A plant-hire firm needs a radio-controlled tracked rotary mower for road banks, orchards and solar farms. The operator stands clear of the slope. Hirers are often untrained: they hit posts, push under branches, skip cleaning and return the machine wet. The firm's own fitters must be able to change wearing parts with hand tools.

The machine has to pass under the low edge of solar panels and travel on the firm's existing trailers. The fleet already uses 27 hp petrol V-twins and 48 V electric track drives, so both ratings are fixed. The blades must stop when the operator orders it, when the stop button is pressed and when the radio signal is lost.

| Target or limit | Value |
|---|---|
| Yearly volume | 300 |
| Engine | 27 hp (20 kW) petrol V-twin, 3,600 rpm |
| Track supply | 48 V, 3,000 W |
| Cutting width | 900 mm |
| Cutting height, set by remote | 30 mm or lower, to 180 mm or higher |
| Slope to climb, cross and hold on | 35° |
| Travel on level ground | at least 3.5 km/h |
| Height, at any cutting height | at most 800 mm |
| Trailer bed, width x length | 1,550 x 1,650 mm |
| Mass | at most 360 kg |
| Blade tip speed | at most 96.5 m/s, the usual safety limit |
| Blades at rest after a stop | within 5 s |
| Radio range | at least 300 m |
| Works cost | at most €6,000 |

## Design

## What the bank asks

I size the drives for 402 kg, my tally of the parts, because that is already over the 360 kg limit. The weight is 402 x 9.81 = 3.94 kN.

- **Climbing 35°**, with rolling resistance of 0.1: 3.94 x (0.574 + 0.082) = 2.6 kN of track pull.
- **Pushing into an obstacle:** the tracks can pull about 3 kN at rated torque and 4.6 kN at peak. Cage and bumper must take the peak.
- **Lifting:** engine, deck and cutter rise together, about 151 kg, or 750 N a side.

## Where to put a 900 mm cut

| Choice | Taken | Rejected, and why |
|---|---|---|
| Cutter position | Between the tracks | Ahead of them: a 983 mm deck plus 1,355 mm of track is 2.3 m, and the bed is 1.65 m |
| Blade drive | Belts, 1.79:1 | Blades on the crankshaft: 0.45 m x 377 rad/s = 170 m/s |
| Belt layout | Two stages, cutter under the crankshaft | One stage: 160 and 287 mm pulleys push the engine at least 229 mm off the cutter; the frame's front tube leaves no room ahead, and behind, climbing has least tipping margin |
| Lift | Two actuators with cranks and bars | Upright actuators: four, kept in step, for the same four lifting points |
| Traction pack | Lead-acid | Lithium saves mass but costs more, and cost decides |

The deck's rim is 928 mm wide. With 56 mm free on each side and two 180 mm tracks, the machine is 1,400 mm wide.

The engine sits on the deck and moves with it, so the belts never change length. A tube cage covers it. At the highest cut the engine's cover stays about 13 mm below the cage's crossbar, and the cage top is at 710 mm.

## Getting 20 kW to the blades

Two XPA belts run from a 160 mm engine pulley to a 224 mm countershaft pulley and also turn the 3,000 W alternator. Two more run from 175 mm to 224 mm at the cutter. That gives 3,600 / (1.4 x 1.28) = 2,009 rpm, or 94.7 m/s at the tips.

An electric clutch-brake sits on the countershaft. Without current its spring brake stops and holds the blades, so a lost plug is safe. The stop button cuts that current, and so does a relay board on the operator's order or when the radio signal is lost. The engine can still start, charge and travel with the blades at rest.

Two blades swing under one 9.53 mm carrier bar and fold back when they hit a stump or a stone. Each weighs 0.5 kg with its centre at 0.35 m, so it pulls 0.505 x 0.348 x 210² = 7.8 kN. A bush spigot in the bar takes this, not the bolt. An M12 nut alone is 18 mm across flats and can sink into the spigot's 20 mm hole, and the blade could fly off. A loose washer could be left out, so one of hard wear steel is welded to the bar over each hole.

Flanks and tail are steel rims that end 4 mm below the blades. Only the nose has rubber flaps, 67 mm ahead of the tips, to let standing grass in.

## Lifting the deck without letting it swing

Each actuator lies above a rail and pushes a bar that joins two cranks. Drop links run from the cranks to the deck. At the highest cut the links slope so far that they also pull the deck backward: 750 x 169/78 = 1.6 kN a side. Two 25.4 mm rods on the deck therefore run between grooved rollers on the rails.

## Force and torque, axis by axis

| Axis | Needed | Available |
|---|---|---|
| Each sprocket, 35° | 2.6 kN x 0.105 m / 2 = 136 N m | 160 N m rated, 240 peak |
| Holding on 35° | 3.94 x 0.574 x 0.105 / 2 = 119 N m | 8 N m spring brake x 30 = 240 N m |
| Each actuator, highest cut | 750 N x 2.93 mm rise per mm stroke = 2.2 kN | 6 kN, self-locking screw |
| Clutch | 53 N m x 1.4 = 74 N m | 170 N m |

A worm gearbox of 30:1 lets each motor stand upright inside the rear box, clear of grass. At 3,300 motor rpm the sprocket makes 110 rpm, and 11 teeth x 60 mm x 110 gives 4.4 km/h.

The drive shaft is 25 mm. At peak torque it sees 240,000 / 2,790 = 86 MPa in torsion at the keyway. Bending by the track's pull and the keyway's notch come on top, so its fatigue strength has to be worked out before release. Its outer end runs in a flange bearing that floats on its bolts and is tightened last, so it cannot bend the shaft.

## Sawn, cut and turned at 300 a year

This volume does not repay casting tools. Tube and plate are cut to shape and welded, and round parts are turned.

| Pieces | Material | Process and what it asks |
|---|---|---|
| Rails, legs | S355 box tube | Sawn, drilled; sleeves where bolts would crush the tube |
| Track beams | S235, 4.76 mm | Laser, one fold; two angles, as the channel is too deep for the brake |
| Deck, rims, ribs | S235, 3.04 and 4.76 mm | Laser, fold or roll, weld |
| Cranks, links, carrier bar | S355, 7.94 and 9.53 mm | Laser, reamed holes |
| Track rollers and their axles, engine and countershaft pulleys, cutter hub | C45 | Turned, zinc plated |
| Countershaft housing | Aluminium 6061 | Turned; saves mass |
| Swing blades; washers on the carrier bar | 450 HB wear steel | Laser; blades bent, with ground edge; washers welded on |
| Box, tank | DC01, mostly 1.52 mm | Laser, fold, weld |
| Cage; bumper | S235; S355 round tube | Bent or sawn, coped |
| Nose skirt | EPDM, 5 mm | Cut flat, bolted to the curve |

Engine, alternator, clutch-brake, gearmotors, actuators, rubber tracks, belts, bearings and most electrical units are bought.

## Lines that cross a moving deck

Only the engine harness, the alternator cable and the fuel hose cross from deck to chassis. Each swings in a free bow. The cables' clamp stands on a post 66 mm above the engine plate, so those two swing about 90 mm up and 90 mm down from their gland. The antenna stands outside the steel box.

## Building it and keeping it on hire

1. Weld and coat the frame, deck, cage, bumper, box, tank and carrier bar.
2. Fit wheels, tensioners, sprockets and gearmotors.
3. Build engine, countershaft and alternator on their plate, then bolt it to the deck.
4. Raise the deck between the guide rollers; fit cranks, links and bars.
5. Fit box, batteries, tank, actuators, cage and bumper; put the tracks on last.

An M16 screw tensions each track. The idler can back off 42 mm to fit a new one, and about 35 mm of screw is left to take up stretch. The lower belts pass over the hub's rim through a 12 mm gap once the carrier bar and the case floor are off, so the hub stays in place. Hand tools are enough for blades, belts, tracks and complete wheels; most bearings and the lift's bronze bushes are press fits, and a hand-screwed puller that changes them without a press has still to be chosen and tested.

Bearings are sealed and the rear box has a lid seal, but its fan vents have only slotted covers and filter mats: wet returns and skipped cleaning are still to be tested.

## Check against the brief

| Target | Verdict |
|---|---|
| 300 a year | Met in the choice of processes: no casting or moulding tools |
| 27 hp V-twin, 3,600 rpm; 48 V, 3,000 W | Met: 20 kW engine governed at 3,600 rpm; 48 V alternator of 3,000 W |
| 900 mm cut | Met: tip radius 450 mm |
| 30 to 180 mm cutting height | Met: 20 to 200 mm |
| 35° slope | Track torque, straight climbing in reverse, and holding, met by calculation; climbing nose uphill with the deck low, how steeply the track driver may allow it with the deck raised, crossing and turning on the slope, grip on wet grass and engine oil supply to be tested; fuel supply when crossing **missed** below about 40% fuel |
| 3.5 km/h | Met: 4.4 km/h |
| 800 mm height | Met: 710 mm with the deck up |
| 1,550 x 1,650 mm bed | Met: 1,400 x about 1,485 mm |
| 360 kg | **Missed:** about 402 kg. The excess of 42 kg is more than the whole 24 kg traction pack, so lithium alone can't cure it. Question to the buyer: is 402 kg acceptable, or must frame and deck be made lighter at a higher cost? |
| 96.5 m/s | Met at the governed 3,600 rpm: 94.7 m/s. The margin is under 2%, so the governor's overshoot without load is to be tested: it must stay below 3,660 rpm |
| Stop in 5 s | To be tested; estimate about 3 s |
| 300 m range | To be tested; receiver rated 600 m |
| €6,000 | Not costed; lead-acid batteries and tool-free weldments serve it |

Weak spots, of which I accept only the gearmotor changes; the others stay open:

- **Tipping backward.** The centre of mass is about 295 mm ahead of the rear roller. Nose uphill, the machine tips at atan(295/291) = 45° with the cut at 90 mm, and near 42° with the deck up. Steep banks are climbed with the deck low, or in reverse. Untrained hirers can't be relied on for that, so a tilt sensor in the rear box tells the track driver how steeply the machine stands, and the lift controller tells it how high the deck is. The driver refuses to go forward on steep climbs nose uphill while the deck is raised, and beyond 35° at any cut. It takes a broken sensor lead for too steep a slope, and a lost height signal for a raised deck. The angle for a raised deck has to be found, and 35° with a low one proved, in tipping tests with bumps, hard starts and hard stops: where the tracks grip well, a net pull of 3.94 x 0.819 x 295/291 = 3.3 kN lifts the nose on 35° even at the 90 mm cut, and peak torque gives 2 x 240 / 0.105 = 4.6 kN.
- **Fuel on side slopes.** At 35° with the left side low, the outlet runs dry below about 40% fuel. The tank needs an outlet at each end, with a valve that shuts off the dry one, which isn't in the model yet.
- **Gearmotor changes.** The rear box has to come off first.
- **The cage** keeps branches off the engine. Its strength and the bumper's against the 4.6 kN push are still to be worked out and tested, and it is not proven for a roll-over.

The mower can't be released until the tilt sensor's angle for a raised deck is found, the drive shaft's fatigue strength is shown, the tank feeds the engine on side slopes, the open tests are passed, the works cost is shown to keep to €6,000 and the buyer has answered on mass.

design.py (build123d, millimetres) builds the pieces and their assembly, and ends with product, the parts list, where each made piece names the folder of its shop programs. Its other words: bodies: what moves as one, the first standing still; joins: how the copies of a body hold; joints: a tree, each at 0 in the pose drawn; stops: copies that meet at the end of a range; loops: pins that close a linkage; couples: gears, screws, belts and cables; cables: drawn only; order: each copy with the way it comes from, and how far; show: about six seconds of the product at work; yearly: how many are made in a year; spec: the ratings, loads, sizes and flows of such a product; drives: what moves each axis; tools: tool points with their payload; tolerances: datums, sizes and fits that matter, by piece. Part 1 of 6:

FILE: design.py
"""Radio-controlled tracked slope mower: 27 hp V-twin, 48 V tracks, 900 mm cut. It drives toward -y; +x is its left side."""

import math
from functools import cache

from build123d import *


SIDES = (1, -1)
X, Y, Z = Vector(1, 0, 0), Vector(0, 1, 0), Vector(0, 0, 1)
UP_FROM = (Align.CENTER, Align.CENTER, Align.MIN)

# Stock: gauges and inch sizes. Box tubes are width, height, wall.
T_THIN, T_SKIN, T_SHELF, T_DECK, T_FOLD, T_PLATE, T_LINK, T_PAD, T_CAP, T_SPROCKET = 1.21, 1.52, 2.28, 3.04, 4.76, 6.35, 7.94, 9.53, 12.7, 15.88
BEND_R = {T_THIN: 1.5, T_SKIN: 2, T_SHELF: 2.5, T_DECK: 3.5, T_FOLD: 5, T_PLATE: 8}
EDGE_BREAK = 0.3  # on sheet too long for the tumbler
RAIL = (38.1, 50.8, 2.5)
LEG = (31.75, 44.45, 3)
BAR = (31.75, 31.75, 2)
CAGE_D, CAGE_WALL, BUMPER_D, BUMPER_WALL, TUBE_BEND_R = 31.75, 1.6, 38.1, 2, 63.5
COPE_EAR, CAGE_STUB_L = 4, 44
CLEAR = {3: 3.4, 4: 4.5, 5: 5.5, 6: 6.6, 8: 9, 10: 11, 12: 13, 16: 17}
PITCH = {3: 0.5, 4: 0.7, 5: 0.8, 6: 1, 8: 1.25, 10: 1.5, 12: 1.75, 16: 2}
B6204, B6205, B6306 = (20, 47, 14, 28.6), (25, 52, 15, 33.6), (30, 72, 19, 44.6)  # ball bearings: bore, outside, width, inner ring
SEAT_GRIP, SEAT_RELIEF = 0.02, 0.6  # the shoulders of a pair stand closer than its inner rings, and the bearings are pressed in on both rings until the inner ones seat
CRUSH_D, CRUSH_WALL, CRUSH_HOLE, BOSS_L, WELD_CHAMFER = 15.875, 2.4, 16, 25, 1.5  # sleeves and tapped bosses, welded in and dressed flush where M10 bolts meet box tubes
CLINCH = {4: (5.4, 7.9, 2), 6: (8.7, 11, 4)}  # self-clinching nuts: hole, body, height
CLINCH_HOLE = CLINCH[6][0]

# Track: 180 x 60 x 49 rubber crawler
WIDTH, TRACK_W, TRACK_LINKS, TRACK_PHASE = 1400, 180, 49, 22
TRACK_X = (WIDTH - TRACK_W) / 2
TRACK_T, LUG_TOP, CORD_DEPTH, GUIDE_TOOTH_H = 17, 31, 5, 24
ROLLER_D, ROLLER_W, ROLLER_WAIST, ROLLER_PITCH = 138, 96, 72, 273
ROLLER_Z = LUG_TOP + ROLLER_D / 2
ROLLER_YS = [(k - 1.5) * ROLLER_PITCH for k in range(4)]
IDLER_D, IDLER_W, IDLER_HUB_D, IDLER_Y, IDLER_Z = 164, 22, 64, -578, 262
IDLER_HOLE, IDLER_HOLE_R = 32, 56  # lightening holes
SPROCKET_Y, SPROCKET_Z, SPROCKET_ROOT_R, SPROCKET_TIP_R, SPROCKET_TEETH = 533, 232, 100, 113, 11
TRACK_WHEELS = [(ROLLER_YS[0], ROLLER_Z, ROLLER_D / 2), (ROLLER_YS[-1], ROLLER_Z, ROLLER_D / 2), (SPROCKET_Y, SPROCKET_Z, SPROCKET_ROOT_R), (IDLER_Y, IDLER_Z, IDLER_D / 2)]
TOP_ROLLER_D, TOP_ROLLER_W, TOP_ROLLER_Y, TOP_ROLLER_OUT = 100, 33, 15, 33
TOP_RUN_Z = IDLER_Z + IDLER_D / 2 + (SPROCKET_Z + SPROCKET_ROOT_R - IDLER_Z - IDLER_D / 2) * (TOP_ROLLER_Y - IDLER_Y) / (SPROCKET_Y - IDLER_Y)
TOP_ROLLER_Z = TOP_RUN_Z - TOP_ROLLER_D / 2

# Track frames
BEAM_W, BEAM_TOP, BEAM_FRONT, BEAM_REAR = 110, 193, -408, 447
BEAM_IN = BEAM_W - 2 * T_FOLD
AXLE_STACK, AXLE_COLLAR_D, AXLE_COLLAR_L, AXLE_TAP = BEAM_IN - 0.08, 25.4, 30, 20  # axles and their spacers; beams and forks are welded round dummy axles
AXLE_L = AXLE_STACK - 0.6  # short of its spacers, so that the bolts clamp the inner rings
SEAT_END = AXLE_COLLAR_L / 2 + B6204[2]
SPACER_D, SPACER_BORE, SPACER_L = 25.4, 20.6, AXLE_STACK / 2 - SEAT_END
TENSION_FRONT, TENSION_L, TENSION_TRAVEL, TENSION_Z = BEAM_FRONT, 217, 42, BEAM_TOP + RAIL[1] / 2
FORK_BACK_Y = TENSION_FRONT - TENSION_TRAVEL
FORK_BACK_Z, FORK_BACK_H = 226, 90
SLIDE_L, TENSION_SCREW_L = 200, 120  # the fork's slide is inside its tube
TOP_POST_H, TOP_AXLE_IN, TOP_AXLE_D, TOP_AXLE_HOLE = 113, 22, 25.4, 25.5

# Track drive, behind the box's walls
GEAR_X, GEAR_HUB_W, GEAR_FLANGE, GEAR_BOLTS, WORM_OFFSET, GEAR_RATIO = 380, 112, 112, 106, 63, 30  # size 063 worm gearbox, holes on a 150 circle
GEAR_FLANGE_T, MOTOR_W, MOTOR_FOOT, MOTOR_L, MOTOR_BRAKE_L, MOTOR_ENCODER_L = 14, 110, 95, 245, 36, 30
MOTOR_SOCKET_Z = MOTOR_L - MOTOR_ENCODER_L - MOTOR_BRAKE_L / 2
DRIVE_PLATE_X = GEAR_X + GEAR_FLANGE
BEARING_PLATE_X = TRACK_X + BEAM_W / 2
BRACKET_Y, BRACKET_H, BRACKET_BOLT_Y, BRACKET_BOLT_ZS = 393, 92, 399, (218, 262)
UCF_BOLTS, UCF_W, UCF_FOOT, UCF_PLATE_HOLE = 64, 33, 12, 13  # UCF204 flange bearing; it floats on its bolts, which are tightened last, with the shaft in the gearbox
SHAFT_D, SHAFT_COLLAR_D, SHAFT_END_D, SHAFT_FROM = 25, 31.75, 20, 378
HUB_D, HUB_PILOT_D, HUB_FROM = 57.15, 44, 566
HUB_L = BEARING_PLATE_X - UCF_W - HUB_FROM
SHAFT_STEPS = [GEAR_X + GEAR_HUB_W / 2 - SHAFT_FROM, HUB_FROM - SHAFT_FROM, HUB_FROM + HUB_L - 1 - SHAFT_FROM, BEARING_PLATE_X - 2 - SHAFT_FROM]
KEY_W, KEY_H, KEY_L, KEY_SEAT = 8, 7, 45, 4  # DIN 6885 A 8 x 7
KEY_PLACES = [SHAFT_STEPS[0] / 2, SHAFT_STEPS[1] + HUB_L / 2]

# Chassis
RAIL_X, RAIL_Z, RAIL_FRONT, RAIL_REAR, FRONT_TUBE_Y = 408, 425, -415, 447, -532
RAIL_TOP, RAIL_BOTTOM = RAIL_Z + RAIL[1] / 2, RAIL_Z - RAIL[1] / 2
RAIL_IN, RAIL_OUT = RAIL_X - RAIL[0] / 2, RAIL_X + RAIL[0] / 2
RAIL_CAP_SUNK, RAIL_CAP_PLAY, RAIL_CAP_VENT = 3, 0.3, 6  # the cap lies deep enough for its weld to clear the box
CORNER_RUN = RAIL_FRONT - FRONT_TUBE_Y
CORNER_L, FRONT_TUBE_HALF = CORNER_RUN * math.sqrt(2), RAIL_X - CORNER_RUN
LEG_ANGLE, LEG_YS = 31, (-380, RAIL_REAR - LEG[1] / 2)
LEG_L = (TRACK_X - BEAM_W / 2 - RAIL_X) / math.sin(math.radians(LEG_ANGLE))
TIE_Y = 690

# Lift
CRANK_YS, CRANK_TOP, CRANK_LOW = (-243, 223), (12, 92), (83, -110)
LINK_L, LINK_W, LINK_LEAD, LINK_ELBOW = 186, 30, 44, (128, -18)
LINK_PIN_Z = RAIL_Z + CRANK_LOW[1] - math.sqrt(LINK_L**2 - (CRANK_LOW[0] + LINK_LEAD) ** 2)
PIVOT_D, PIVOT_HEAD, BAR_PIN_D, BAR_PIN_HEAD, PIN_HEAD_H, PIN_PLAY, PIN_GRIP = 16, 28.575, 12, 22.225, 4, 0.06, 0.04
SLEEVE_L, SLEEVE_WALL, SLEEVE_PLAY, BUSH_WALL, SIDE_PLAY, KNEE_HOLE = 47, 2.5, 0.2, 2, 0.4, 10.5  # the sleeves stand proud of their fillet welds
CRANK_IN = RAIL_X + SLEEVE_L / 2 + SIDE_PLAY
CRANK_OUT = CRANK_IN + T_LINK
PIN_GRIP_L = T_LINK + SLEEVE_L + 2 * SIDE_PLAY
WASHER = {10: (10.5, 20, 2), 12: (13, 24, 2.5), 16: (17, 30, 3)}
CLIP_WIRE, CLIP_HOLE = 2, 2.5
LINK_BUSH_D, LINK_BUSH_L, LINK_BUSH_FLANGE = 18, T_LINK + 0.6, (25.4, 3)
LUG_X = CRANK_IN - LINK_BUSH_L - T_DECK
CRANK_SPAN, BAR_END = CRANK_YS[1] - CRANK_YS[0], 16
BAR_Z = RAIL_Z + CRANK_TOP[1]
EYE_Y, EYE_Z, ANCHOR_Y, ANCHOR_Z = 44, 586, 384, 566
ACTUATOR_L, ACTUATOR_TUBE_END, ROD_D, ROD_HOME = math.hypot(ANCHOR_Y - EYE_Y, EYE_Z - ANCHOR_Z), 215, 25, 64
ACTUATOR_STROKE, ACTUATOR_CAP_L = 100, 8  # the rod meets its own end stop at the highest cut; what is spare lies below the lowest
CLEVIS_L, CLEVIS_W = 46, BAR[0] + 2 * T_LINK
CLEVIS_GRIP_L = CLEVIS_W + 2 * SIDE_PLAY
CUT_NOW, CUT_LOW, CUT_HIGH = 90, 20, 200
GUIDE_X, GUIDE_Y, GUIDE_D, GUIDE_L, GUIDE_TAP = 342, -28, 25.4, 382, 34
GUIDE_ROLLER, GUIDE_BOLTS, GUIDE_PLAY = (10, 44, 28, 20), 58, 0.1  # two grooved rollers (bore, outside, width, inner ring) hold each rod against the links' pull
GUIDE_BLOCK, GUIDE_STRAP_W = (82.55, 25.4, RAIL_IN - GUIDE_X - GUIDE_ROLLER[2] / 2), 24
ROD_FOOT = (44, 100)
RIB_H, RIB_OUT, RIB_IN = 44, 31, 22

# Deck
DECK_Y, DECK_Z, CUT_W = -38, 200, 900
DECK_UNDER = DECK_Z - T_DECK
RIB_Z = DECK_UNDER - RIB_H
NOSE_R, NOSE_AHEAD, TAIL_BEHIND, TAIL_HALF, BULGE_R, BULGE_ANGLE = 690, 517, 466, 262, 464, 22
NOSE_HALF_ANGLE = math.degrees(math.asin(LUG_X / NOSE_R))
NOSE_CENTRE = NOSE_R - NOSE_AHEAD
RIM_H, SIDE_RIM_H, SKIRT_T, SKIRT_H, STRIP_H, SKIRT_BOLT_PITCH, FLAP_W = 42, 111, 5, 111, 24, 76, 102  # flanks and tail are steel to below the blades; the nose's flaps hang 67 ahead of their tips
SKIRT_BOLT_Z = DECK_Z - 14
NOSE_BOLTS = [math.degrees(k * SKIRT_BOLT_PITCH / NOSE_R) for k in range(-5, 6)]
TAIL_RIM_HALF, CROSS_RIB_Y = 220, -225
RIB_L = 2 * (GUIDE_Y - DECK_Y - CROSS_RIB_Y)
CASE_HALF, CASE_H, CASE_LEDGE, CASE_SCREW_X, CASE_SCREW_PITCH, CASE_GAP = 150, 48, 30, 131, 156, 1.5  # the closed case of the lower belts, whose walls carry the engine to the cross rib and the tail rim
CASE_L, CASE_Z = TAIL_BEHIND - T_DECK - CROSS_RIB_Y, DECK_UNDER - CASE_H
CASE_Y, CASE_SCREW_YS = CROSS_RIB_Y + CASE_L / 2, [k * CASE_SCREW_PITCH for k in range(-2, 3)]
BELT_WAY_D = 254  # the ledges are cut back round the hub, so that a belt can be passed over its rim
GUARD_Y, GUARD_L, GUARD_H, GUARD_BOLTS = -496, 390, 148, 220

# Cutter drive: two XPA belts turn the countershaft and the alternator; from the countershaft's clutch-brake two more turn the cutter at 2010 rpm, 95 m/s at the blades' tips.
# The draw stud tensions the lower pair, and then the alternator's jack screw the upper pair
STAND_H, POST_W, POST_TAP, POST_SCREW_Z, POST_SCREW_TAP = 70, 25.4, 16, 25, 12
STAND_Z = DECK_Z + STAND_H
PLATE_Z, PLATE_OVER, CRANKSHAFT_HOLE, SIGHT_HOLE = STAND_Z - T_LINK, 3, 110, 44
POST_X, POST_FRONT, POST_MIDDLE, POST_REAR, POST_OUT = 137, -102, 180, 385, (-315, 252)  # all posts stand outside the belts' loop
STAND_FRONT, STAND_WAIST, STAND_CORNER, BELT_GUARD_H = -118, -62, 115, PLATE_Z - DECK_Z - 1
ENGINE_BOLTS, CRANKSHAFT_D, CRANKSHAFT_L, CRANKSHAFT_KEY, CRANKSHAFT_KEY_L = 180, 25.4, 46, 6.35, 25  # 10 inch bolt circle; the engine is ordered with the short shaft, 1 x 1-13/16 inch with 1/4 inch key
COUNTER_Y, COUNTER_SLIDE, ALTERNATOR_AT, ALTERNATOR_SLIDE, ALTERNATOR_EARS, ALTERNATOR_R = 245, (-20, 25), (-231, 165), 22, 176, 72  # the slides give room to fit a belt, and take-up
ALTERNATOR_EAR_T, ALTERNATOR_SHAFT_D, ALTERNATOR_H = 12, 20, 128
GROOVE_TOP, GROOVE_DEPTH, GROOVE_PITCH, GROOVE_LAND, OVER_DATUM = 12.7, 13.8, 15, 9, 5.6  # ISO 4183 SPA
BELTS, BELT_H, BELT_ANGLE = 2, 10, 38
ENGINE_PULLEY_D, COUNTER_PULLEY_D, CLUTCH_PULLEY_D, HUB_PULLEY_D, ALTERNATOR_PULLEY_D = (datum + OVER_DATUM for datum in (160, 224, 175, 224, 125))
UPPER_BELT_Z, LOWER_BELT_Z, PULLEY_L, PULLEY_HOLE = 229, 161.5, 2 * GROOVE_LAND + (BELTS - 1) * GROOVE_PITCH, 32
UPPER_RIM_Z = UPPER_BELT_Z - GROOVE_LAND
PULLEY_RECESS, ENGINE_PULLEY_HOLES = (34, STAND_Z - CRANKSHAFT_L - 0.5 - UPPER_RIM_Z), (47, 6)  # its bolt is sunk, so that belts can be drawn out under it
COUNTER_D, COUNTER_HEAD, COUNTER_PLAY, COUNTER_SPAN, COUNTER_TAP, COUNTER_SPACER = B6306[0], (38.1, 6), 0.04, 80, 32, (30.2, 38.1)
COUNTER_HUB_D, COUNTER_WEB, COUNTER_RIM_R, COUNTER_KEY_L, COUNTER_KEY_Z = 42, 10, 95, 90, 223
HOUSING_D, HOUSING_FLANGE, HOUSING_BOLTS, HOUSING_CAP_T = 90, (146.05, 20), 86, 9
LOW_BEARING_Z = STAND_Z + 1
HIGH_BEARING_Z = LOW_BEARING_Z + COUNTER_SPAN
HOUSING_H = HIGH_BEARING_Z + B6306[2] + COUNTER_HEAD[1] + 2 + HOUSING_CAP_T - STAND_Z
CLUTCH_D, CLUTCH_Z, CLUTCH_FIELD_Z, CLUTCH_ARM, CLUTCH_WASHER = 150, 170, 205, (24, 135), (45, T_PLATE)  # the clutch's torque arm reaches into a notch of the deck
TENSION_LUG, TENSION_LUG_Z, JACK_SCREW_L, DRAW_STUD_L, DRAW_STUD_TAP = (28, 22), 11, 65, 130, 18
STUB_FLANGE, STUB_COLLAR, STUB_BOLTS, BEARING_GAP = (101.6, 14), (32, 8), 78, 30
STUB_SPACER = (25.7, 31.75)
STUB_SEAT = STUB_FLANGE[1] + STUB_COLLAR[1]
STUB_END = STUB_SEAT + 2 * B6205[2] + BEARING_GAP
HUB_ROOT_Z, DOUBLER_YS = DECK_UNDER - T_PLATE, (-75, 65)
HUB_FLANGE_D, HUB_PILOT, HUB_PILOT_L, HUB_HOLES, CARRIER_BOLTS, CARRIER_TAP = 112, 66, 9, (78, 8), 88, 20
HUB_CAP_D, HUB_CAP_T, HUB_CAP_CUP, HUB_CAP_WALL = 114.3, 4, (38, 10), 3
BLADE_PIVOT_R, BLADE_W, BLADE_DROP, BLADE_PLAY, CARRIER_W = 270, 70, 12, 0.6, 64  # the blades hang under the bar, and swing all round
BLADE_BUSH_D, BLADE_BUSH_FLANGE, BLADE_SPIGOT, BLADE_BOLT_HOLE = 25.4, (38.1, 3), (20, 9), 12.5
BLADE_WASHER, BLADE_BOLT_L = (13, 35, T_FOLD), 40  # welded to the bar over the spigot's hole, so that the nut can't sink into it and clamps the bush to the bar
BLADE_Z = CUT_NOW + BLADE_DROP
CARRIER_LOW_Z = BLADE_Z + T_FOLD + BLADE_PLAY / 2
CARRIER_Z = CARRIER_LOW_Z + T_PAD
END_WASHER = (32, T_FOLD)
START_BOX, START_BOX_AT = (177, 136, 204), (251, 231)
CLAMP_H, CLAMP_REACH, LEAD_Y, LEAD_CLAMP_XS = 15, 11, 135, (-30, 70)  # clamps for the starter's lead and the fuel hose
HOSE_D, HARNESS_D, ALTERNATOR_CABLE_D = 10, 10, 13  # the three lines that flex with the lift
HOSE_X, HOSE_CLAMP_Y, HARNESS_CLAMP, HARNESS_CLAMP_H = 108, 240, (-170, 313), 18  # where the deck holds them
CLAMP_POST_D, CLAMP_POST_H, CLAMP_POST_HOLE, CLAMP_POST_TAP = 15.875, 66, 16, 10  # posts raise those holds, so that the cables swing as far up as down
CLAMP_POST_Z = STAND_Z + CLAMP_POST_H
CLUTCH_GROMMET, CLUTCH_GROMMET_HOLE = (-110, 122), 16

# Cage and bumper: corners of the tubes' centre lines
CAGE_FOOT_Z = RAIL_TOP + T_FOLD
CAGE_PATH = [(397, -410, CAGE_FOOT_Z), (286, -192, 689), (446, 60, 694), (348, 335, 687), (388, 425, 603), (461, 425, 405)]
CAGE_BOLT_Y, CAGE_LEG_BOLT = -366, 52
BUMPER_Y = FRONT_TUBE_Y - RAIL[0] / 2 - T_CAP - BUMPER_D / 2
BUMPER_DIP_Z, BUMPER_CORNER, BUMPER_END_Z, BRACE_IN, LOWER_CORNER = 533, (590, 645), 510, (483, 464), (404, 345)
HOOP_OVER, BRACE_OVER = 23, 22
FACE_TILT, FACE_TOP_X, FACE_LOW_X, FACE_H, FACE_DIP = 39, 419, 274, 226, 66
BUMPER_SLOPE = (BUMPER_CORNER[1] - BUMPER_DIP_Z) / BUMPER_CORNER[0]
FACE_TOP_Z = BUMPER_DIP_Z + FACE_TOP_X * BUMPER_SLOPE
UPRIGHT_X, UPRIGHT_W, UPRIGHT_BOLTS = 110, 64, 32

# Rear box and tank
TRAY_HALF, TRAY_REAR, TRAY_Z, TRAY_TOP = 472, 738, 305, 450
FLOOR_Z = TRAY_Z + T_SKIN
BOX_HALF, BOX_FRONT, BOX_LAP = TRAY_HALF - T_SKIN, RAIL_REAR + T_SKIN, 12
BOX_TOP, BOX_RIDGE_Y, BOX_REAR, BOX_EAVE_Z = 613, 612, 717, 493
BOX_FRONT_BOLT_X, BOX_FLOOR_BOLT_X, LID_SCREW_X, LID_SCREW_Z = 190, 385, 412, 598
LID_SEAL, LID_OVER, LID_LIP = (6, 3, 4.5), 4.5, (920, 27)  # foam seal: width, squeezed, free; the lid reaches over it, and its lip stands behind it
COLLAR, GEAR_NECK_D = (126, 70, SKIRT_T), 76  # rubber half collars shut the floor round the gearboxes' necks
LID_TABS = [(BOX_HALF, BOX_REAR, 472), (TRAY_HALF, TRAY_REAR + 0.5, 400)]
LID_TAB, LID_TAB_HOLE = (32, 30), 17
VENT_Y, VENT_Z, VENT_W, FAN_W, FAN_T, FAN_SCREWS = 548, 528, 86, 80, 25, 71.5  # 80 mm fan
SOCKET_Y, SOCKET_GASKET, SOCKETS = 626, 1.5, {"Charging socket": (540, (22, 11), 32), "Starter socket": (484, (16, 8.5), 25)}  # XT90E for 48 V, XT60E for 12 V: height, body, screws
LEAD_GROMMET, LEAD_HOLE, HARNESS_HOLE = (445, 566), 20, 32
HARNESS_GLAND, GLAND_WAYS = (-335, 365), {HARNESS_D: 7, ALTERNATOR_CABLE_D: -6}  # the gland faces the cut-off corner of the engine plate, which rises past it; its two ways lie across
TANK_HALF, TANK_DEPTH, TANK_H, TANK_R, TANK_EAR, TANK_SCREW_ZS = 345, 94, 154, 14, 28, (22, 80)
TANK_NECK_X, TANK_NECK_D, TANK_NECK_WALL, TANK_NECK_H, TANK_OUTLET_X, TANK_OUTLET_AHEAD = 290, 42, 4, 18, -50, 68
TAP_BORE, TAP_SPIGOT_D, TAP_SPIGOT_Z, TAP_SPIGOT_L = 5, 8, 15, 21  # the fuel tap's spigot lies level and points left

# Inside the box
BATTERY, BATTERY_X, BATTERY_Y = (77, 181, 167), -136, 572
BATTERY_TOP = FLOOR_Z + T_SHELF + BATTERY[2]
STRAP_W, STRAP_FOOT, STRAP_PAD_T, BATTERY_PLAY = 40, 22, 8, 2
SHELF, SHELF_AT = (268, 250, 18), (182, 590)
SHELF_Z = FLOOR_Z + SHELF[2]
BOARD, BOARD_T, BOARD_AT, BOARD_HOLES, STANDOFF_H = (110, 96), 1.6, (-70, 71), (100, 86), 10
# The board's plugs: middle, poles, pitch; only the fans' two are alike
PLUGS = {"engine": ((-32, -41), 6, 3.96), "charger": ((-14, -41), 2, 3.96), "stop": ((0, -41), 4, 3.96), "key": ((20, -41), 5, 3.96), "contactor": ((38, -41), 3, 3.96),
         "right fan": ((-36, 41), 2, 2.5), "left fan": ((-24, 41), 2, 2.5), "receiver": ((19, 41), 5, 2.5), "programmer": ((36, 41), 3, 2.5)}
# Units on the shelf: centre, body, and the distance between their two M4 screws along y
UNITS = {"Track driver": ((-38, -52), (170, 104, 58), 118), "Contactor": ((88, -78), (52, 48, 72), 62), "Breaker": ((105, 12), (36, 72, 74), 86),
         "Terminal block": ((66, 12), (28, 64, 26), 78), "Lift controller": ((20, 82), (52, 52, 26), 66), "Receiver": ((88, 92), (44, 30, 15), 44),
         "Tilt sensor": ((18, 21.5), (36, 16, 14), 26)}
UNIT_FOOT = 3
# Units in the lid's slope: place across, hole, knob diameter and height, depth behind
PANEL = {"Stop button": (10, 22, 40, 36, 42), "Key switch": (-80, 19, 26, 12, 36), "Voltmeter": (-160, 28, 37, 5, 26)}
ANTENNA_X, ANTENNA_D, ANTENNA_L = 250, 12, 28  # it stands outside on the slope, with the lid as its ground plane
SMA_D, SMA_PITCH, SMA_L, SMA_ENGAGED, SMA_HEX, SMA_TAIL = 6.35, 0.706, 11.4, 5, (8, 2), (4, 10)  # SMA bulkhead socket, 1/4-36 UNS
SLOPE_HOLES = {**{name: size[:2] for name, size in PANEL.items()}, "Antenna": (ANTENNA_X, SMA_D)}


# ---------------------------------------------------------------- drawing aids

def rounded(points, radii, closed=False):
    """A wire through the points, each corner rounded to its radius."""
    spans = []
    for k, (p, r) in enumerate(zip(points, radii)):
        if not r:
            spans.append((p, None, p))
            continue
        a, b = (points[k - 1] - p).normalized(), (points[(k + 1) % len(points)] - p).normalized()
        half = math.radians(a.get_angle(b)) / 2
        spans.append((p + a * (r / math.tan(half)), p + (a + b).normalized() * (r / math.sin(half) - r), p + b * (r / math.tan(half))))
    edges = []
    for (start, middle, end), following in zip(spans, spans[1:] + [spans[0] if closed else None]):
        if middle is not None:
            edges.append(Edge.make_three_point_arc(start, middle, end))
        if following and (following[0] - end).length > 1e-5:
            edges.append(Edge.make_line(end, following[0]))
    return Wire(edges)


def outline(*corners):
    """A face from corners (x, y) or (x, y, radius)."""
    if sum(a[0] * b[1] - a[1] * b[0] for a, b in zip(corners, corners[1:] + corners[:1])) < 0:
        corners = corners[::-1]
    return Face(rounded([Vector(*c[:2]) for c in corners], [c[2] if len(c) > 2 else 0 for c in corners], closed=True))


def both_sides(*corners):
    """Corners on the +x side, followed by their mirror images."""
    return [*corners, *((-c[0], *c[1:]) for c in reversed(corners) if c[0])]


def bent(t, *corners):
    """Section of a folded sheet: one face runs through the corners, the metal lies to its left. A third number is an inside radius other than the brake's."""
    points = [Vector(*c[:2]) for c in corners]
    lefts = [Z.cross(b - a).normalized() for a, b in zip(points, points[1:])]
    near, far = [], []
    for c, p, a, b in zip(corners, points, lefts[:1] + lefts, lefts + lefts[-1:]):
        q, turn, r = p + (a + b) * (t / (1 + a.dot(b))), a.cross(b).Z, c[2] if len(c) > 2 else BEND_R[t]
        near.append((p.X, p.Y, turn and r + t * (turn > 0)))
        far.append((q.X, q.Y, turn and r + t * (turn < 0)))
    return outline(*near, *far[::-1])


@cache
def brushed(blank, t):
    """A sheet piece with its cut edges broken on both sides; round holes stay square for their screws."""
    across = lambda edge: abs(edge.length - t) < 0.02
    with BuildPart() as part:
        add(blank)
        cuts = [face for face in part.faces() if sum(map(across, face.edges())) > 1]
        chamfer([edge for face in cuts for edge in face.edges() if not across(edge)], EDGE_BREAK)
    return part.part


def loop(wheels):
    """The taut line round wheels (x, y, radius), listed anticlockwise."""
    pairs = list(zip(wheels, wheels[1:] + wheels[:1]))
    normals = [math.degrees(math.atan2(b[1] - a[1], b[0] - a[0]) - math.acos((a[2] - b[2]) / math.dist(a[:2], b[:2]))) for a, b in pairs]
    rim = lambda w, angle: Vector(*w[:2]) + X.rotate(Axis.Z, angle) * w[2]
    edges = []
    for (a, b), leave, following in zip(pairs, normals, normals[1:] + normals[:1]):
        edges += [Edge.make_line(rim(a, leave), rim(b, leave)), Edge.make_three_point_arc(rim(b, leave), rim(b, leave + (following - leave) % 360 / 2), rim(b, following))]
    return Wire(edges)


def band(wheels, section):
    """An endless belt round the wheels; its section is given as (outward, across)."""
    path = loop(wheels)
    with BuildPart() as part:
        sweep(Plane(path @ 0, x_dir=(path % 0).cross(Z), z_dir=path % 0) * outline(*section), path)
    return part.part


def turned(*profile):
    """A body of revolution about z from corners (radius, z)."""
    with BuildPart() as part:
        revolve(Plane.XZ * outline(*profile), Axis.Z)
    return part.part


def bore(at, along, d, depth, mode=Mode.SUBTRACT):
    with Locations(Plane(at, z_dir=along)):
        Cylinder(d / 2, depth, align=UP_FROM, mode=mode)


def boss(at, along, d, height):
    bore(at, along, d, height, Mode.ADD)


def through(at, along, d, reach=60):
    bore(Vector(at) - Vector(along).normalized() * reach, along, d, 2 * reach)


def block(xs, ys, zs, r=0, mode=Mode.ADD):
    extrude(Pos(0, 0, min(zs)) * outline(*[(x, y, r) for x, y in zip((xs[0], xs[1], xs[1], xs[0]), (ys[0], ys[0], ys[1], ys[1]))]), abs(zs[1] - zs[0]), mode=mode)


def tap_drill(d, pitch=None):
    return round(d - (pitch or PITCH[d]), 1)


def tapped(at, along, d, depth):
    """A blind thread, with the tap drill running on three pitches and ending in its point."""
    core, end = tap_drill(d) / 2, depth + 3 * PITCH[d]
    add(Plane(at, z_dir=along) * turned((0, 0), (d / 2, 0), (d / 2, depth), (core, depth), (core, end), (0, end + 0.6 * core)), mode=Mode.SUBTRACT)


def holes(d, *places):
    with Locations(*places):
        Circle(d / 2, mode=Mode.SUBTRACT)


def square(pitch, centre=(0, 0)):
    return [(centre[0] + a * pitch / 2, centre[1] + b * pitch / 2) for a, b in ((1, 1), (-1, 1), (-1, -1), (1, -1))]


def sawn(section, length, start=0, end=0):
    """Box tube along z from 0, with its ends mitred across x."""
    w, h, wall = section
    with BuildPart() as part:
        with BuildSketch(Plane.XY.offset(-2 * w)):
            RectangleRounded(w, h, 2 * wall)
            RectangleRounded(w - 2 * wall, h - 2 * wall, wall, mode=Mode.SUBTRACT)
        extrude(amount=length + 4 * w)
        split(bisect_by=Plane((0, 0, 0), z_dir=Z.rotate(Axis.Y, -start)), keep=Keep.TOP)
        split(bisect_by=Plane((0, 0, length), z_dir=Z.rotate(Axis.Y, -end)), keep=Keep.BOTTOM)
    return part.part


def centre_line(points):
    return rounded(points, [0, *[TUBE_BEND_R] * (len(points) - 2), 0])


def pipe(points, d, wall):
    """Round tube along a centre line, bent at its corners."""
    with BuildPart() as part:
        with BuildSketch(Plane(points[0], z_dir=points[1] - points[0])):
            Circle(d / 2)
            Circle(d / 2 - wall, mode=Mode.SUBTRACT)
        sweep(path=centre_line(points))
    return part.part


def run_on(points, start, end):
    """The centre line with its first and last leg made longer."""
    return [points[0] + (points[0] - points[1]).normalized() * start, *points[1:-1], points[-1] + (points[-1] - points[-2]).normalized() * end]


def coped(tube_path, d, wall, cuts):
    """Tube with coped ends; cuts are (start, direction, diameter, depth)."""
    with BuildPart() as part:
        add(pipe(tube_path, d, wall))
        for cut in cuts:
            bore(*cut)
    return part.part


def coping(at, along, d):
    return (at - along * 85, along, math.ceil(2 * d) / 2, 170)


def groove(outside_d, z):
    """Corners of an SPA pulley groove, going up."""
    angle = 34 if outside_d - OVER_DATUM <= 118 else 38
    r, root = outside_d / 2, GROOVE_TOP / 2 - GROOVE_DEPTH * math.tan(math.radians(angle / 2))
    return [(r, z - GROOVE_TOP / 2), (r - GROOVE_DEPTH, z - root), (r - GROOVE_DEPTH, z + root), (r, z + GROOVE_TOP / 2)]


def pulley_rim(outside_d, z, count):
    """Corners of a rim whose lowest groove lies at z, going up."""
    grooves = [corner for k in range(count) for corner in groove(outside_d, z + k * GROOVE_PITCH)]
    return [(outside_d / 2, z - GROOVE_LAND), *grooves, (outside_d / 2, z + (count - 1) * GROOVE_PITCH + GROOVE_LAND)]


def ring(bore_d, outside_d, length, chamfer_w=0):
    r, big, c = bore_d / 2, outside_d / 2, chamfer_w
    return turned((r, 0), (big - c, 0), (big, c), (big, length - c), (big - c, length), (r, length)) if c else turned((r, 0), (big, 0), (big, length), (r, length))


def lift_pose(turn):
    """Rise of the deck and stroke of the actuators when the cranks turn by so many degrees."""
    top, low = (Vector(*arm).rotate(Axis.Z, turn) for arm in (CRANK_TOP, CRANK_LOW))
    rise = RAIL_Z + low.Y - math.sqrt(LINK_L**2 - (low.X + LINK_LEAD) ** 2) - LINK_PIN_Z
    eye = Vector(EYE_Y, EYE_Z) + top - Vector(*CRANK_TOP)
    return rise, (eye - Vector(ANCHOR_Y, ANCHOR_Z)).length - ACTUATOR_L


def crank_turn(cut):
    return min((k / 20 for k in range(-760, 620)), key=lambda turn: abs(CUT_NOW + lift_pose(turn)[0] - cut))


CRANK_RANGE = [crank_turn(CUT_LOW), crank_turn(CUT_HIGH)]
STROKE = [math.trunc(10 * lift_pose(turn)[1] - math.copysign(1, turn)) / 10 for turn in CRANK_RANGE]


# ---------------------------------------------------------------- chassis

def sleeve_d(pin_d):
    return pin_d + 2 * (BUSH_WALL + SLEEVE_WALL)


@cache
def make_side_rail():
    with BuildPart() as part:
        add(sawn(RAIL, RAIL_REAR - RAIL_FRONT, start=22.5))
        for y in CRANK_YS:
            through((0, 0, y - RAIL_FRONT), X, sleeve_d(PIVOT_D))
        for s in SIDES:
            through((0, 0, GUIDE_Y + s * GUIDE_BOLTS / 2 - RAIL_FRONT), X, CRUSH_HOLE)
        through((0, 0, CAGE_BOLT_Y - RAIL_FRONT), Y, CRUSH_HOLE)
    return part.part


@cache
def make_rail_cap():
    """Keeps the rail's open end square between the rear leg and the rear tube; its hole vents the frame"""
    width, height, wall = RAIL
    with BuildPart() as part:
        with BuildSketch():
            RectangleRounded(width - 2 * wall - RAIL_CAP_PLAY, height - 2 * wall - RAIL_CAP_PLAY, wall + 0.5)
            holes(RAIL_CAP_VENT, (0, 0))
        extrude(amount=T_FOLD)
    return part.part


@cache
def make_corner_tube():
    with BuildPart() as part:
        add(sawn(RAIL, CORNER_L, start=22.5, end=-22.5))
        through((0, 0, CORNER_L / 2), Y, CRUSH_HOLE)
    return part.part


@cache
def make_front_tube():
    with BuildPart() as part:
        add(sawn(RAIL, 2 * FRONT_TUBE_HALF, start=22.5, end=-22.5))
        for x, _ in BUMPER_BOLTS:
            through((0, 0, FRONT_TUBE_HALF + x), X, CRUSH_HOLE)
    return part.part


@cache
def make_rear_tube():
    with BuildPart() as part:
        add(sawn(RAIL, 2 * RAIL_IN))
        for s in SIDES:
            through((0, 0, RAIL_IN + s * BOX_FRONT_BOLT_X), X, CRUSH_HOLE)
    return part.part


@cache
def make_tie_tube():
    """Ties the drive plates together and carries the box"""
    with BuildPart() as part:
        add(sawn(RAIL, 2 * DRIVE_PLATE_X))
        for s in SIDES:
            through((0, 0, DRIVE_PLATE_X + s * BOX_FLOOR_BOLT_X), Y, CRUSH_HOLE)
    return part.part


@cache
def make_front_leg():
    return sawn(LEG, LEG_L, start=LEG_ANGLE, end=LEG_ANGLE - 90)


@cache
def make_rear_leg():
    with BuildPart() as part:
        add(make_front_leg())
        through((0, 0, CAGE_LEG_BOLT), X, CRUSH_HOLE)
    return part.part


@cache
def make_pivot_sleeve():
    return ring(PIVOT_D + 2 * BUSH_WALL, sleeve_d(PIVOT_D) - SLEEVE_PLAY, SLEEVE_L, 0.5)


@cache
def make_crush_sleeve():
    return ring(CRUSH_D - 2 * CRUSH_WALL, CRUSH_D, RAIL[0])


@cache
def make_leg_sleeve():
    return ring(CRUSH_D - 2 * CRUSH_WALL, CRUSH_D, LEG[0])


BOSS_CHAMFER = [(CRUSH_D / 2 - WELD_CHAMFER, BOSS_L), (CRUSH_D / 2, BOSS_L - WELD_CHAMFER)]


@cache
def make_tapped_boss():
    """The weld fills its chamfer and is dressed flush"""
    return turned((5, 0), (5, BOSS_L), *BOSS_CHAMFER, (CRUSH_D / 2, 0))


@cache
def make_post_plate():
    """Cheek of the actuator's post; the origin is the anchor bolt."""
    foot = RAIL_Z - ANCHOR_Z
    with BuildPart() as part:
        with BuildSketch():
            add(outline((-76, foot, 3), (17, foot, 3), (17, 17, 16), (-15, 17, 15), (-15, -42, 6), (-44, -42, 6)))
            holes(12.5, (0, 0))
        extrude(amount=T_FOLD / 2, both=True)
    return part.part


POST_WEB_L = 74


@cache
def make_post_web():
    with BuildPart() as part:
        Box(RAIL[0], POST_WEB_L, T_FOLD, align=(Align.CENTER, Align.MIN, Align.CENTER))
    return part.part


def drive_plate():
    """Carries the gearbox, and folds onto the rear leg; the origin is the sprocket's axis on its inner face"""
    front, rear = RAIL_REAR - SPROCKET_Y, TIE_Y + RAIL[0] / 2 + 8 - SPROCKET_Y
    with BuildPart() as part:
        extrude(bent(T_PLATE, (0, rear), (0, front), (TRACK_X - BEAM_W / 2 - DRIVE_PLATE_X, front)), 80, both=True)
        extrude(Plane.YZ * outline((68, -81), (rear + 1, -81), (rear + 1, 12), (130, 12)), 10, both=True, mode=Mode.SUBTRACT)
        through((0, 0, 0), X, 60, 10)
        for y, z in square(GEAR_BOLTS):
            through((0, y, z), X, CLEAR[10], 10)
    return part.part


@cache
def make_left_drive_plate():
    return drive_plate()


@cache
def make_right_drive_plate():
    with BuildPart() as part:
        add(drive_plate())
        mirror(about=Plane.YZ, mode=Mode.REPLACE)
    return part.part


# ---------------------------------------------------------------- undercarriage

@cache
def make_left_beam_half():
    """The track beam is too deep a channel for the brake, and is welded from two angles"""
    half, low, arch = BEAM_W / 2, 61, 90
    edge = [(BEAM_FRONT, BEAM_TOP + 1), (BEAM_FRONT, BEAM_TOP - 14), (BEAM_FRONT - 38, low, 10)]
    for a, b in zip(ROLLER_YS, ROLLER_YS[1:]):
        edge += [(a + 40, low, 50), (a + 100, arch, 90), (b - 100, arch, 90), (b - 40, low, 50)]
    with BuildPart() as part:
        extrude(Plane.XZ * bent(T_FOLD, (half, low - 1), (half, BEAM_TOP), (0, BEAM_TOP)), 460, both=True)
        extrude(Plane.YZ * outline(*edge, (BEAM_REAR, low, 20), (BEAM_REAR, BEAM_TOP + 1)), BEAM_W, both=True, mode=Mode.INTERSECT)
        block((-14, 14), (BEAM_REAR - 30, BEAM_REAR + 10), (BEAM_TOP - 10, BEAM_TOP), 6, Mode.SUBTRACT)
        for y in ROLLER_YS:
            through((0, y, ROLLER_Z), X, CLEAR[10])
    return part.part


@cache
def make_right_beam_half():
    with BuildPart() as part:
        add(make_left_beam_half())
        mirror(about=Plane.YZ, mode=Mode.REPLACE)
    return part.part


def seat_profile(face):
    """Half the bore of a wheel on two 6204 bearings, from its middle to its face."""
    seat, shoulder = (B6204[1] - SEAT_GRIP) / 2, (AXLE_COLLAR_L - SEAT_RELIEF) / 2
    return [(seat - 3.5, 0), (seat - 3.5, shoulder), (seat, shoulder), (seat, face - 0.8), (seat + 0.8, face)]


def about_middle(half):
    return [*half[1:-1], *((r, -z) for r, z in half[-2:0:-1])]


ROLLER_INSIDE = [*seat_profile(SEAT_END + 1), (42, SEAT_END + 1), (ROLLER_D / 2 - 6, ROLLER_W / 2 - 10), (ROLLER_D / 2 - 4, ROLLER_W / 2 - 0.5), (ROLLER_D / 2 - 3.5, ROLLER_W / 2)]
ROLLER_OUTSIDE = [(ROLLER_D / 2 - 1, ROLLER_W / 2), (ROLLER_D / 2, ROLLER_W / 2 - 1), (ROLLER_D / 2, ROLLER_W / 2 - 13), (ROLLER_WAIST / 2, 22), (ROLLER_WAIST / 2, 0)]
IDLER_INSIDE = seat_profile(SEAT_END + 1)
IDLER_OUTSIDE = [(IDLER_HUB_D / 2 - 1, SEAT_END + 1), (IDLER_HUB_D / 2, SEAT_END), (IDLER_HUB_D / 2, IDLER_W / 2), (IDLER_D / 2 - 2, IDLER_W / 2), (IDLER_D / 2, IDLER_W / 2 - 2), (IDLER_D / 2, 0)]
TOP_ROLLER_LIP = TOP_ROLLER_W - 2 * B6204[2] - 1
TOP_ROLLER_INSIDE = [(20, 0), (20, TOP_ROLLER_LIP), ((B6204[1] - SEAT_GRIP) / 2, TOP_ROLLER_LIP), ((B6204[1] - SEAT_GRIP) / 2, TOP_ROLLER_W - 0.8), (B6204[1] / 2 + 0.8, TOP_ROLLER_W)]
TOP_ROLLER_OUTSIDE = [(TOP_ROLLER_D / 2 - 3, TOP_ROLLER_W), (TOP_ROLLER_D / 2, TOP_ROLLER_W - 3), (TOP_ROLLER_D / 2, 3), (TOP_ROLLER_D / 2 - 3, 0)]


@cache
def make_track_roller():
    return turned(*about_middle(ROLLER_INSIDE + ROLLER_OUTSIDE))


@cache
def make_idler():
    with BuildPart() as part:
        add(turned(*about_middle(IDLER_INSIDE + IDLER_OUTSIDE)))
        with PolarLocations(IDLER_HOLE_R, 6):
            Cylinder(IDLER_HOLE / 2, IDLER_W, mode=Mode.SUBTRACT)
    return part.part


@cache
def make_top_roller():
    return turned(*TOP_ROLLER_INSIDE, *TOP_ROLLER_OUTSIDE)


AXLE_HALF = [(B6204[0] / 2 - 1, AXLE_L / 2), (B6204[0] / 2, AXLE_L / 2 - 1), (B6204[0] / 2, AXLE_COLLAR_L / 2), (AXLE_COLLAR_D / 2, AXLE_COLLAR_L / 2)]


@cache
def make_axle():
    with BuildPart() as part:
        add(turned((0, AXLE_L / 2), *AXLE_HALF, *((r, -z) for r, z in AXLE_HALF[::-1]), (0, -AXLE_L / 2)))
        for s in SIDES:
            tapped((0, 0, s * AXLE_L / 2), -Z * s, 10, AXLE_TAP)
    return part.part


@cache
def make_axle_spacer():
    return ring(SPACER_BORE, SPACER_D, SPACER_L)


TOP_AXLE_SEAT = TOP_ROLLER_OUT + TOP_ROLLER_LIP
TOP_AXLE_END = TOP_AXLE_SEAT + 2 * B6204[2] - 0.5
TOP_AXLE = [(B6204[0] / 2 - 1, TOP_AXLE_END), (B6204[0] / 2, TOP_AXLE_END - 1), (B6204[0] / 2, TOP_AXLE_SEAT), (TOP_AXLE_D / 2, TOP_AXLE_SEAT), (TOP_AXLE_D / 2, -TOP_AXLE_IN)]


@cache
def make_top_roller_axle():
    with BuildPart() as part:
        add(turned((0, TOP_AXLE_END), *TOP_AXLE, (0, -TOP_AXLE_IN)))
        tapped((0, 0, TOP_AXLE_END), -Z, 10, AXLE_TAP)
    return part.part


@cache
def make_top_roller_post():
    with BuildPart() as part:
        add(sawn(RAIL, TOP_POST_H))
        through((0, 0, TOP_ROLLER_Z - BEAM_TOP), X, TOP_AXLE_HOLE)
    return part.part


@cache
def make_end_washer():
    return ring(11.5, *END_WASHER)


@cache
def make_tension_tube():
    return sawn(RAIL, TENSION_L)


@cache
def make_tension_cap():
    with BuildPart() as part:
        with BuildSketch():
            RectangleRounded(RAIL[0] - 2, RAIL[1] - 2, 4)
            holes(16, (0, 0))
        extrude(amount=T_SPROCKET)
    return part.part


@cache
def make_fork_slide():
    return sawn(LEG, SLIDE_L)


@cache
def make_slide_plug():
    """The tension screw bears on it"""
    with BuildPart() as part:
        with BuildSketch():
            RectangleRounded(LEG[0] - 2 * LEG[2] - 0.3, LEG[1] - 2 * LEG[2] - 0.3, LEG[2] + 0.5)
        extrude(amount=T_PLATE)
    return part.part


@cache
def make_fork_back():
    with BuildPart() as part:
        Box(BEAM_IN, FORK_BACK_H, T_PAD, align=UP_FROM)
    return part.part


@cache
def make_fork_cheek():
    """The origin is the idler's axis."""
    back, low, high = FORK_BACK_Y - IDLER_Y, FORK_BACK_Z - FORK_BACK_H / 2 - IDLER_Z, FORK_BACK_Z + FORK_BACK_H / 2 - IDLER_Z
    with BuildPart() as part:
        with BuildSketch():
            add(outline((back, low), (back, high), (50, 32, 40), (-28, 32, 26), (-28, -18, 26), (back - 25, low, 10)))
            holes(CLEAR[10], (0, 0))
        extrude(amount=T_FOLD / 2, both=True)
    return part.part


@cache
def track_stations():
    """Where the track's links and the pockets between them lie: x outward, y along the track, z across it."""
    cord = loop([(y, z, r + CORD_DEPTH) for y, z, r in TRACK_WHEELS])
    shares = [(TRACK_PHASE / cord.length + k / (2 * TRACK_LINKS)) % 1 for k in range(2 * TRACK_LINKS)]
    frames = [Plane(cord @ u - (cord % u).cross(Z) * CORD_DEPTH, x_dir=(cord % u).cross(Z), z_dir=Z).location for u in shares]
    return frames[::2], frames[1::2]


@cache
def rubber_track():
    """Taut round its wheels, without the cords and inserts inside it"""
    half = TRACK_W / 2
    crown = [(13, 8), (23, 8), (27, 19), (40, 19), (44, 8), (66, 8)]
    root = [(8, 14), (19, 14), (23, 25), (44, 25), (48, 14), (half - 1, 14)]
    level = lambda height, corners: Plane((height, 0, 0), x_dir=Y, z_dir=X) * outline(*both_sides(*[(along, across) for across, along in corners]))
    with BuildPart() as link:
        loft([level(TRACK_T - 6, root), level(LUG_TOP, crown)], ruled=True)
        loft([level(4, [(13, 18), (30, 18)]), level(-GUIDE_TOOTH_H, [(15, 5), (23, 5)])], ruled=True)
        for across in (33.5, 50, 58):
            extrude(Plane.XZ * outline((LUG_TOP + 0.2, across - 1), (LUG_TOP - 1.4, across), (LUG_TOP + 0.2, across + 1)), 26, both=True, mode=Mode.SUBTRACT)
        mirror(about=Plane.XY)
    with BuildPart() as pocket:
        loft([level(-3, [(-12, 20), (12, 20)]), level(TRACK_T - 2.5, [(-10, 11), (10, 11)])], ruled=True)
    links, pockets = track_stations()
    with BuildPart() as part:
        add(band(TRACK_WHEELS, [(0, -54), (6, -half), (14, -half), (TRACK_T, -60), (TRACK_T, -7), (TRACK_T - 4, -4), (TRACK_T - 4, 4), (TRACK_T, 7), (TRACK_T, 60), (14, half), (6, half), (0, 54)]))
        add([solid.moved(at) for at in links for solid in link.solids()])
        add([pocket.part.moved(at) for at in pockets], mode=Mode.SUBTRACT)
    return part.part


def sprocket_turn():
    """The angle at which one of the sprocket's teeth lies in a pocket of the track."""
    pocket = max((at.position for at in track_stations()[1]), key=lambda p: p.X)
    return math.degrees(math.atan2(pocket.Y - SPROCKET_Z, pocket.X - SPROCKET_Y))


@cache
def make_sprocket():
    with BuildPart() as part:
        with BuildSketch():
            Circle(SPROCKET_ROOT_R)
            with PolarLocations(0, SPROCKET_TEETH):
                add(outline((SPROCKET_ROOT_R - 4, -15), (SPROCKET_TIP_R, -7, 4), (SPROCKET_TIP_R, 7, 4), (SPROCKET_ROOT_R - 4, 15)))
            with PolarLocations(60, 6):
                Circle(21, mode=Mode.SUBTRACT)
            holes(HUB_PILOT_D + 0.3, (0, 0))
        extrude(amount=T_SPROCKET / 2, both=True)
    return part.part


HUB_SHOULDER = TRACK_X - T_SPROCKET / 2 - HUB_FROM
SPROCKET_HUB = [(HUB_PILOT_D / 2 - 1, HUB_L), (HUB_PILOT_D / 2, HUB_L - 1), (HUB_PILOT_D / 2, HUB_SHOULDER), (HUB_D / 2, HUB_SHOULDER), (HUB_D / 2, 0)]
KEYWAY_TO = SHAFT_D / 2 + KEY_H - KEY_SEAT + 0.3

@cache
def make_sprocket_hub():
    with BuildPart() as part:
        add(turned((SHAFT_D / 2, HUB_L), *SPROCKET_HUB, (SHAFT_D / 2, 0)))
        block((0, KEYWAY_TO), (-KEY_W / 2, KEY_W / 2), (0, HUB_L), mode=Mode.SUBTRACT)
    return part.part


SHAFT_R, SHAFT_END_R = SHAFT_D / 2 - 0.02, SHAFT_END_D / 2 - 0.01
DRIVE_SHAFT = [(SHAFT_R - 1, 0), (SHAFT_R, 1), (SHAFT_R, SHAFT_STEPS[0]), (SHAFT_COLLAR_D / 2, SHAFT_STEPS[0]), (SHAFT_COLLAR_D / 2, SHAFT_STEPS[1]), (SHAFT_R, SHAFT_STEPS[1]),
               (SHAFT_R, SHAFT_STEPS[2] - 1), (SHAFT_R - 1, SHAFT_STEPS[2]), (SHAFT_END_R, SHAFT_STEPS[2]), (SHAFT_END_R, SHAFT_STEPS[3] - 1), (SHAFT_END_R - 1, SHAFT_STEPS[3])]


@cache
def make_drive_shaft():
    with BuildPart() as part:
        add(turned((0, 0), *DRIVE_SHAFT, (0, SHAFT_STEPS[3])))
        with BuildSketch(Plane.YZ.offset(SHAFT_D / 2 - KEY_SEAT)):
            with Locations(*[(0, z) for z in KEY_PLACES]):
                SlotOverall(KEY_L, KEY_W, rotation=90)
        extrude(amount=KEY_H, mode=Mode.SUBTRACT)
    return part.part


@cache
def make_bearing_bracket():
    with BuildPart() as part:
        add(sawn(RAIL, BRACKET_H))
        for z in BRACKET_BOLT_ZS:
            through((0, BRACKET_BOLT_Y - BRACKET_Y, z - BEAM_TOP), X, CRUSH_HOLE)
    return part.part


@cache
def make_bearing_plate():
    """The origin is the sprocket's axis."""
    front, low, high = BRACKET_Y - RAIL[1] / 2 - SPROCKET_Y, BEAM_TOP + 2 - SPROCKET_Z, BEAM_TOP + BRACKET_H - SPROCKET_Z
    with BuildPart() as part:
        with BuildSketch():
            add(outline((front, low, 3), (-72, low, 10), (-55, -50, 10), (50, -50, 14), (50, high, 14), (front, high, 14)))
            holes(UCF_PLATE_HOLE, *square(UCF_BOLTS))
            holes(CLEAR[10], *[(BRACKET_BOLT_Y - SPROCKET_Y, z - SPROCKET_Z) for z in BRACKET_BOLT_ZS])
        extrude(amount=T_PLATE / 2, both=True)
    return part.part


# ---------------------------------------------------------------- lift

@cache
def make_lift_crank():
    with BuildPart() as part:
        with BuildSketch():
            add(Face(loop([(*CRANK_LOW, 16), (*CRANK_TOP, 15), (0, 0, 27)])))
            holes(PIVOT_D, (0, 0))
            holes(BAR_PIN_D, CRANK_TOP)
            holes(KNEE_HOLE, CRANK_LOW)
        extrude(amount=T_LINK / 2, both=True)
    return part.part


@cache
def make_drop_link():
    """Its elbow clears the deck's flank at the highest cut; the origin is its upper eye"""
    with BuildPart() as part:
        with BuildSketch():
            add(Face(rounded([Vector(0, 0), Vector(*LINK_ELBOW), Vector(LINK_L, 0)], [0, 45, 0]).offset_2d(LINK_W / 2)))
            holes(LINK_BUSH_D, (0, 0), (LINK_L, 0))
        extrude(amount=T_LINK / 2, both=True)
    return part.part


LINK_BUSH = [(LINK_BUSH_D / 2 - 0.55, LINK_BUSH_L), (LINK_BUSH_D / 2 - 0.05, LINK_BUSH_L - 0.5), (LINK_BUSH_D / 2 - 0.05, 0), (LINK_BUSH_FLANGE[0] / 2, 0), (LINK_BUSH_FLANGE[0] / 2, -LINK_BUSH_FLANGE[1])]


@cache
def make_link_bush():
    return turned((KNEE_HOLE / 2, LINK_BUSH_L), *LINK_BUSH, (KNEE_HOLE / 2, -LINK_BUSH_FLANGE[1]))


@cache
def make_coupling_bar():
    with BuildPart() as part:
        add(sawn(BAR, CRANK_SPAN + 2 * BAR_END))
        for z in (BAR_END, BAR_END + CRANK_SPAN):
            through((0, 0, z), X, sleeve_d(BAR_PIN_D))
    return part.part


@cache
def make_bar_sleeve():
    return ring(BAR_PIN_D + 2 * BUSH_WALL, sleeve_d(BAR_PIN_D) - SLEEVE_PLAY, SLEEVE_L, 0.5)


@cache
def make_clevis_cheek():
    """The clevis is too narrow to fold, and is two cheeks on the bar; the origin is its pin"""
    foot = BAR_Z + 2 - EYE_Z
    with BuildPart() as part:
        with BuildSketch():
            add(outline(*both_sides((CLEVIS_L / 2, foot, 3), (CLEVIS_L / 2, -32, 20), (13, 16, 14))))
            holes(BAR_PIN_D, (0, 0))
        extrude(amount=T_LINK / 2, both=True)
    return part.part


def clip_place(d, grip=PIN_GRIP_L):
    """From under a pin's head to its cross hole."""
    return grip + WASHER[d][2] + CLIP_WIRE / 2 + 0.1


def pin_profile(d, head_d, grip=PIN_GRIP_L):
    """From the tip to the head; the land under the head is pressed into the crank."""
    run, land, tip = (d - PIN_PLAY) / 2, (d + PIN_GRIP) / 2, -clip_place(d, grip) - 6
    return [(run - 1, tip), (run, tip + 1), (run, -T_LINK), (land, 0.5 - T_LINK), (land, 0), (head_d / 2, 0), (head_d / 2, PIN_HEAD_H - 1), (head_d / 2 - 1, PIN_HEAD_H)]


def headed_pin(d, head_d, grip=PIN_GRIP_L):
    profile = pin_profile(d, head_d, grip)
    with BuildPart() as part:
        add(turned((0, profile[0][1]), *profile, (0, PIN_HEAD_H)))
        through((0, 0, -clip_place(d, grip)), Y, CLIP_HOLE)
    return part.part


@cache
def make_pivot_pin():
    return headed_pin(PIVOT_D, PIVOT_HEAD)


@cache
def make_bar_pin():
    return headed_pin(BAR_PIN_D, BAR_PIN_HEAD)


@cache
def make_clevis_pin():
    return headed_pin(BAR_PIN_D, BAR_PIN_HEAD, CLEVIS_GRIP_L)


GUIDE_HOLES = [(s * GUIDE_BOLTS / 2, 0) for s in SIDES]


@cache
def make_guide_block():
    """Stands the guide rollers off the rail"""
    with BuildPart() as part:
        with BuildSketch():
            Rectangle(*GUIDE_BLOCK[:2])
            holes(KNEE_HOLE, *GUIDE_HOLES)
        extrude(amount=GUIDE_BLOCK[2])
    return part.part


@cache
def make_guide_strap():
    """Ties the ends of the rollers' bolts together"""
    with BuildPart() as part:
        with BuildSketch():
            SlotCenterToCenter(GUIDE_BOLTS, GUIDE_STRAP_W)
            holes(KNEE_HOLE, *GUIDE_HOLES)
        extrude(amount=T_FOLD)
    return part.part


@cache
def make_guide_rod():
    with BuildPart() as part:
        Cylinder(GUIDE_D / 2, GUIDE_L, align=UP_FROM)
        tapped((0, 0, 0), Z, 16, GUIDE_TAP)
        tapped((0, 0, GUIDE_L), -Z, 16, GUIDE_TAP)
    return part.part


@cache
def make_rod_foot():
    """Holds the guide rod upright where it leaves the deck; it is welded on round a dummy rod"""
    with BuildPart() as part:
        with BuildSketch():
            RectangleRounded(*ROD_FOOT, 12)
            holes(GUIDE_D + 0.2, (0, 0))
        extrude(amount=T_FOLD)
    return part.part


@cache
def make_deck_rib():
    """The guide rod stands on it, and it spreads the rod's moment along the deck; the origin lies under the rod"""
    with BuildPart() as part:
        extrude(Plane.XZ * bent(T_FOLD, (-RIB_IN, 0), (RIB_OUT, 0), (RIB_OUT, RIB_H)), RIB_L / 2, both=True)
        through((0, 0, 0), Z, CLEAR[16], 6)
    return part.part


# ---------------------------------------------------------------- deck; its pieces have the cutter's axis as their origin

BULGE_APEX = BULGE_R / math.cos(math.radians(BULGE_ANGLE))
BULGE_HALF = (BULGE_APEX - LUG_X) / math.tan(math.radians(BULGE_ANGLE))
NOSE_END = NOSE_CENTRE - NOSE_R * math.cos(math.radians(NOSE_HALF_ANGLE))
TAIL_CORNER = 385
STUB_HOLES = [(STUB_BOLTS / 2 * math.cos(math.radians(a)), STUB_BOLTS / 2 * math.sin(math.radians(a))) for a in (45, 135, 225, 315)]
GUARD_HOLES = [(s * GUARD_BOLTS / 2, GUARD_Y - DECK_Y + 18) for s in SIDES]
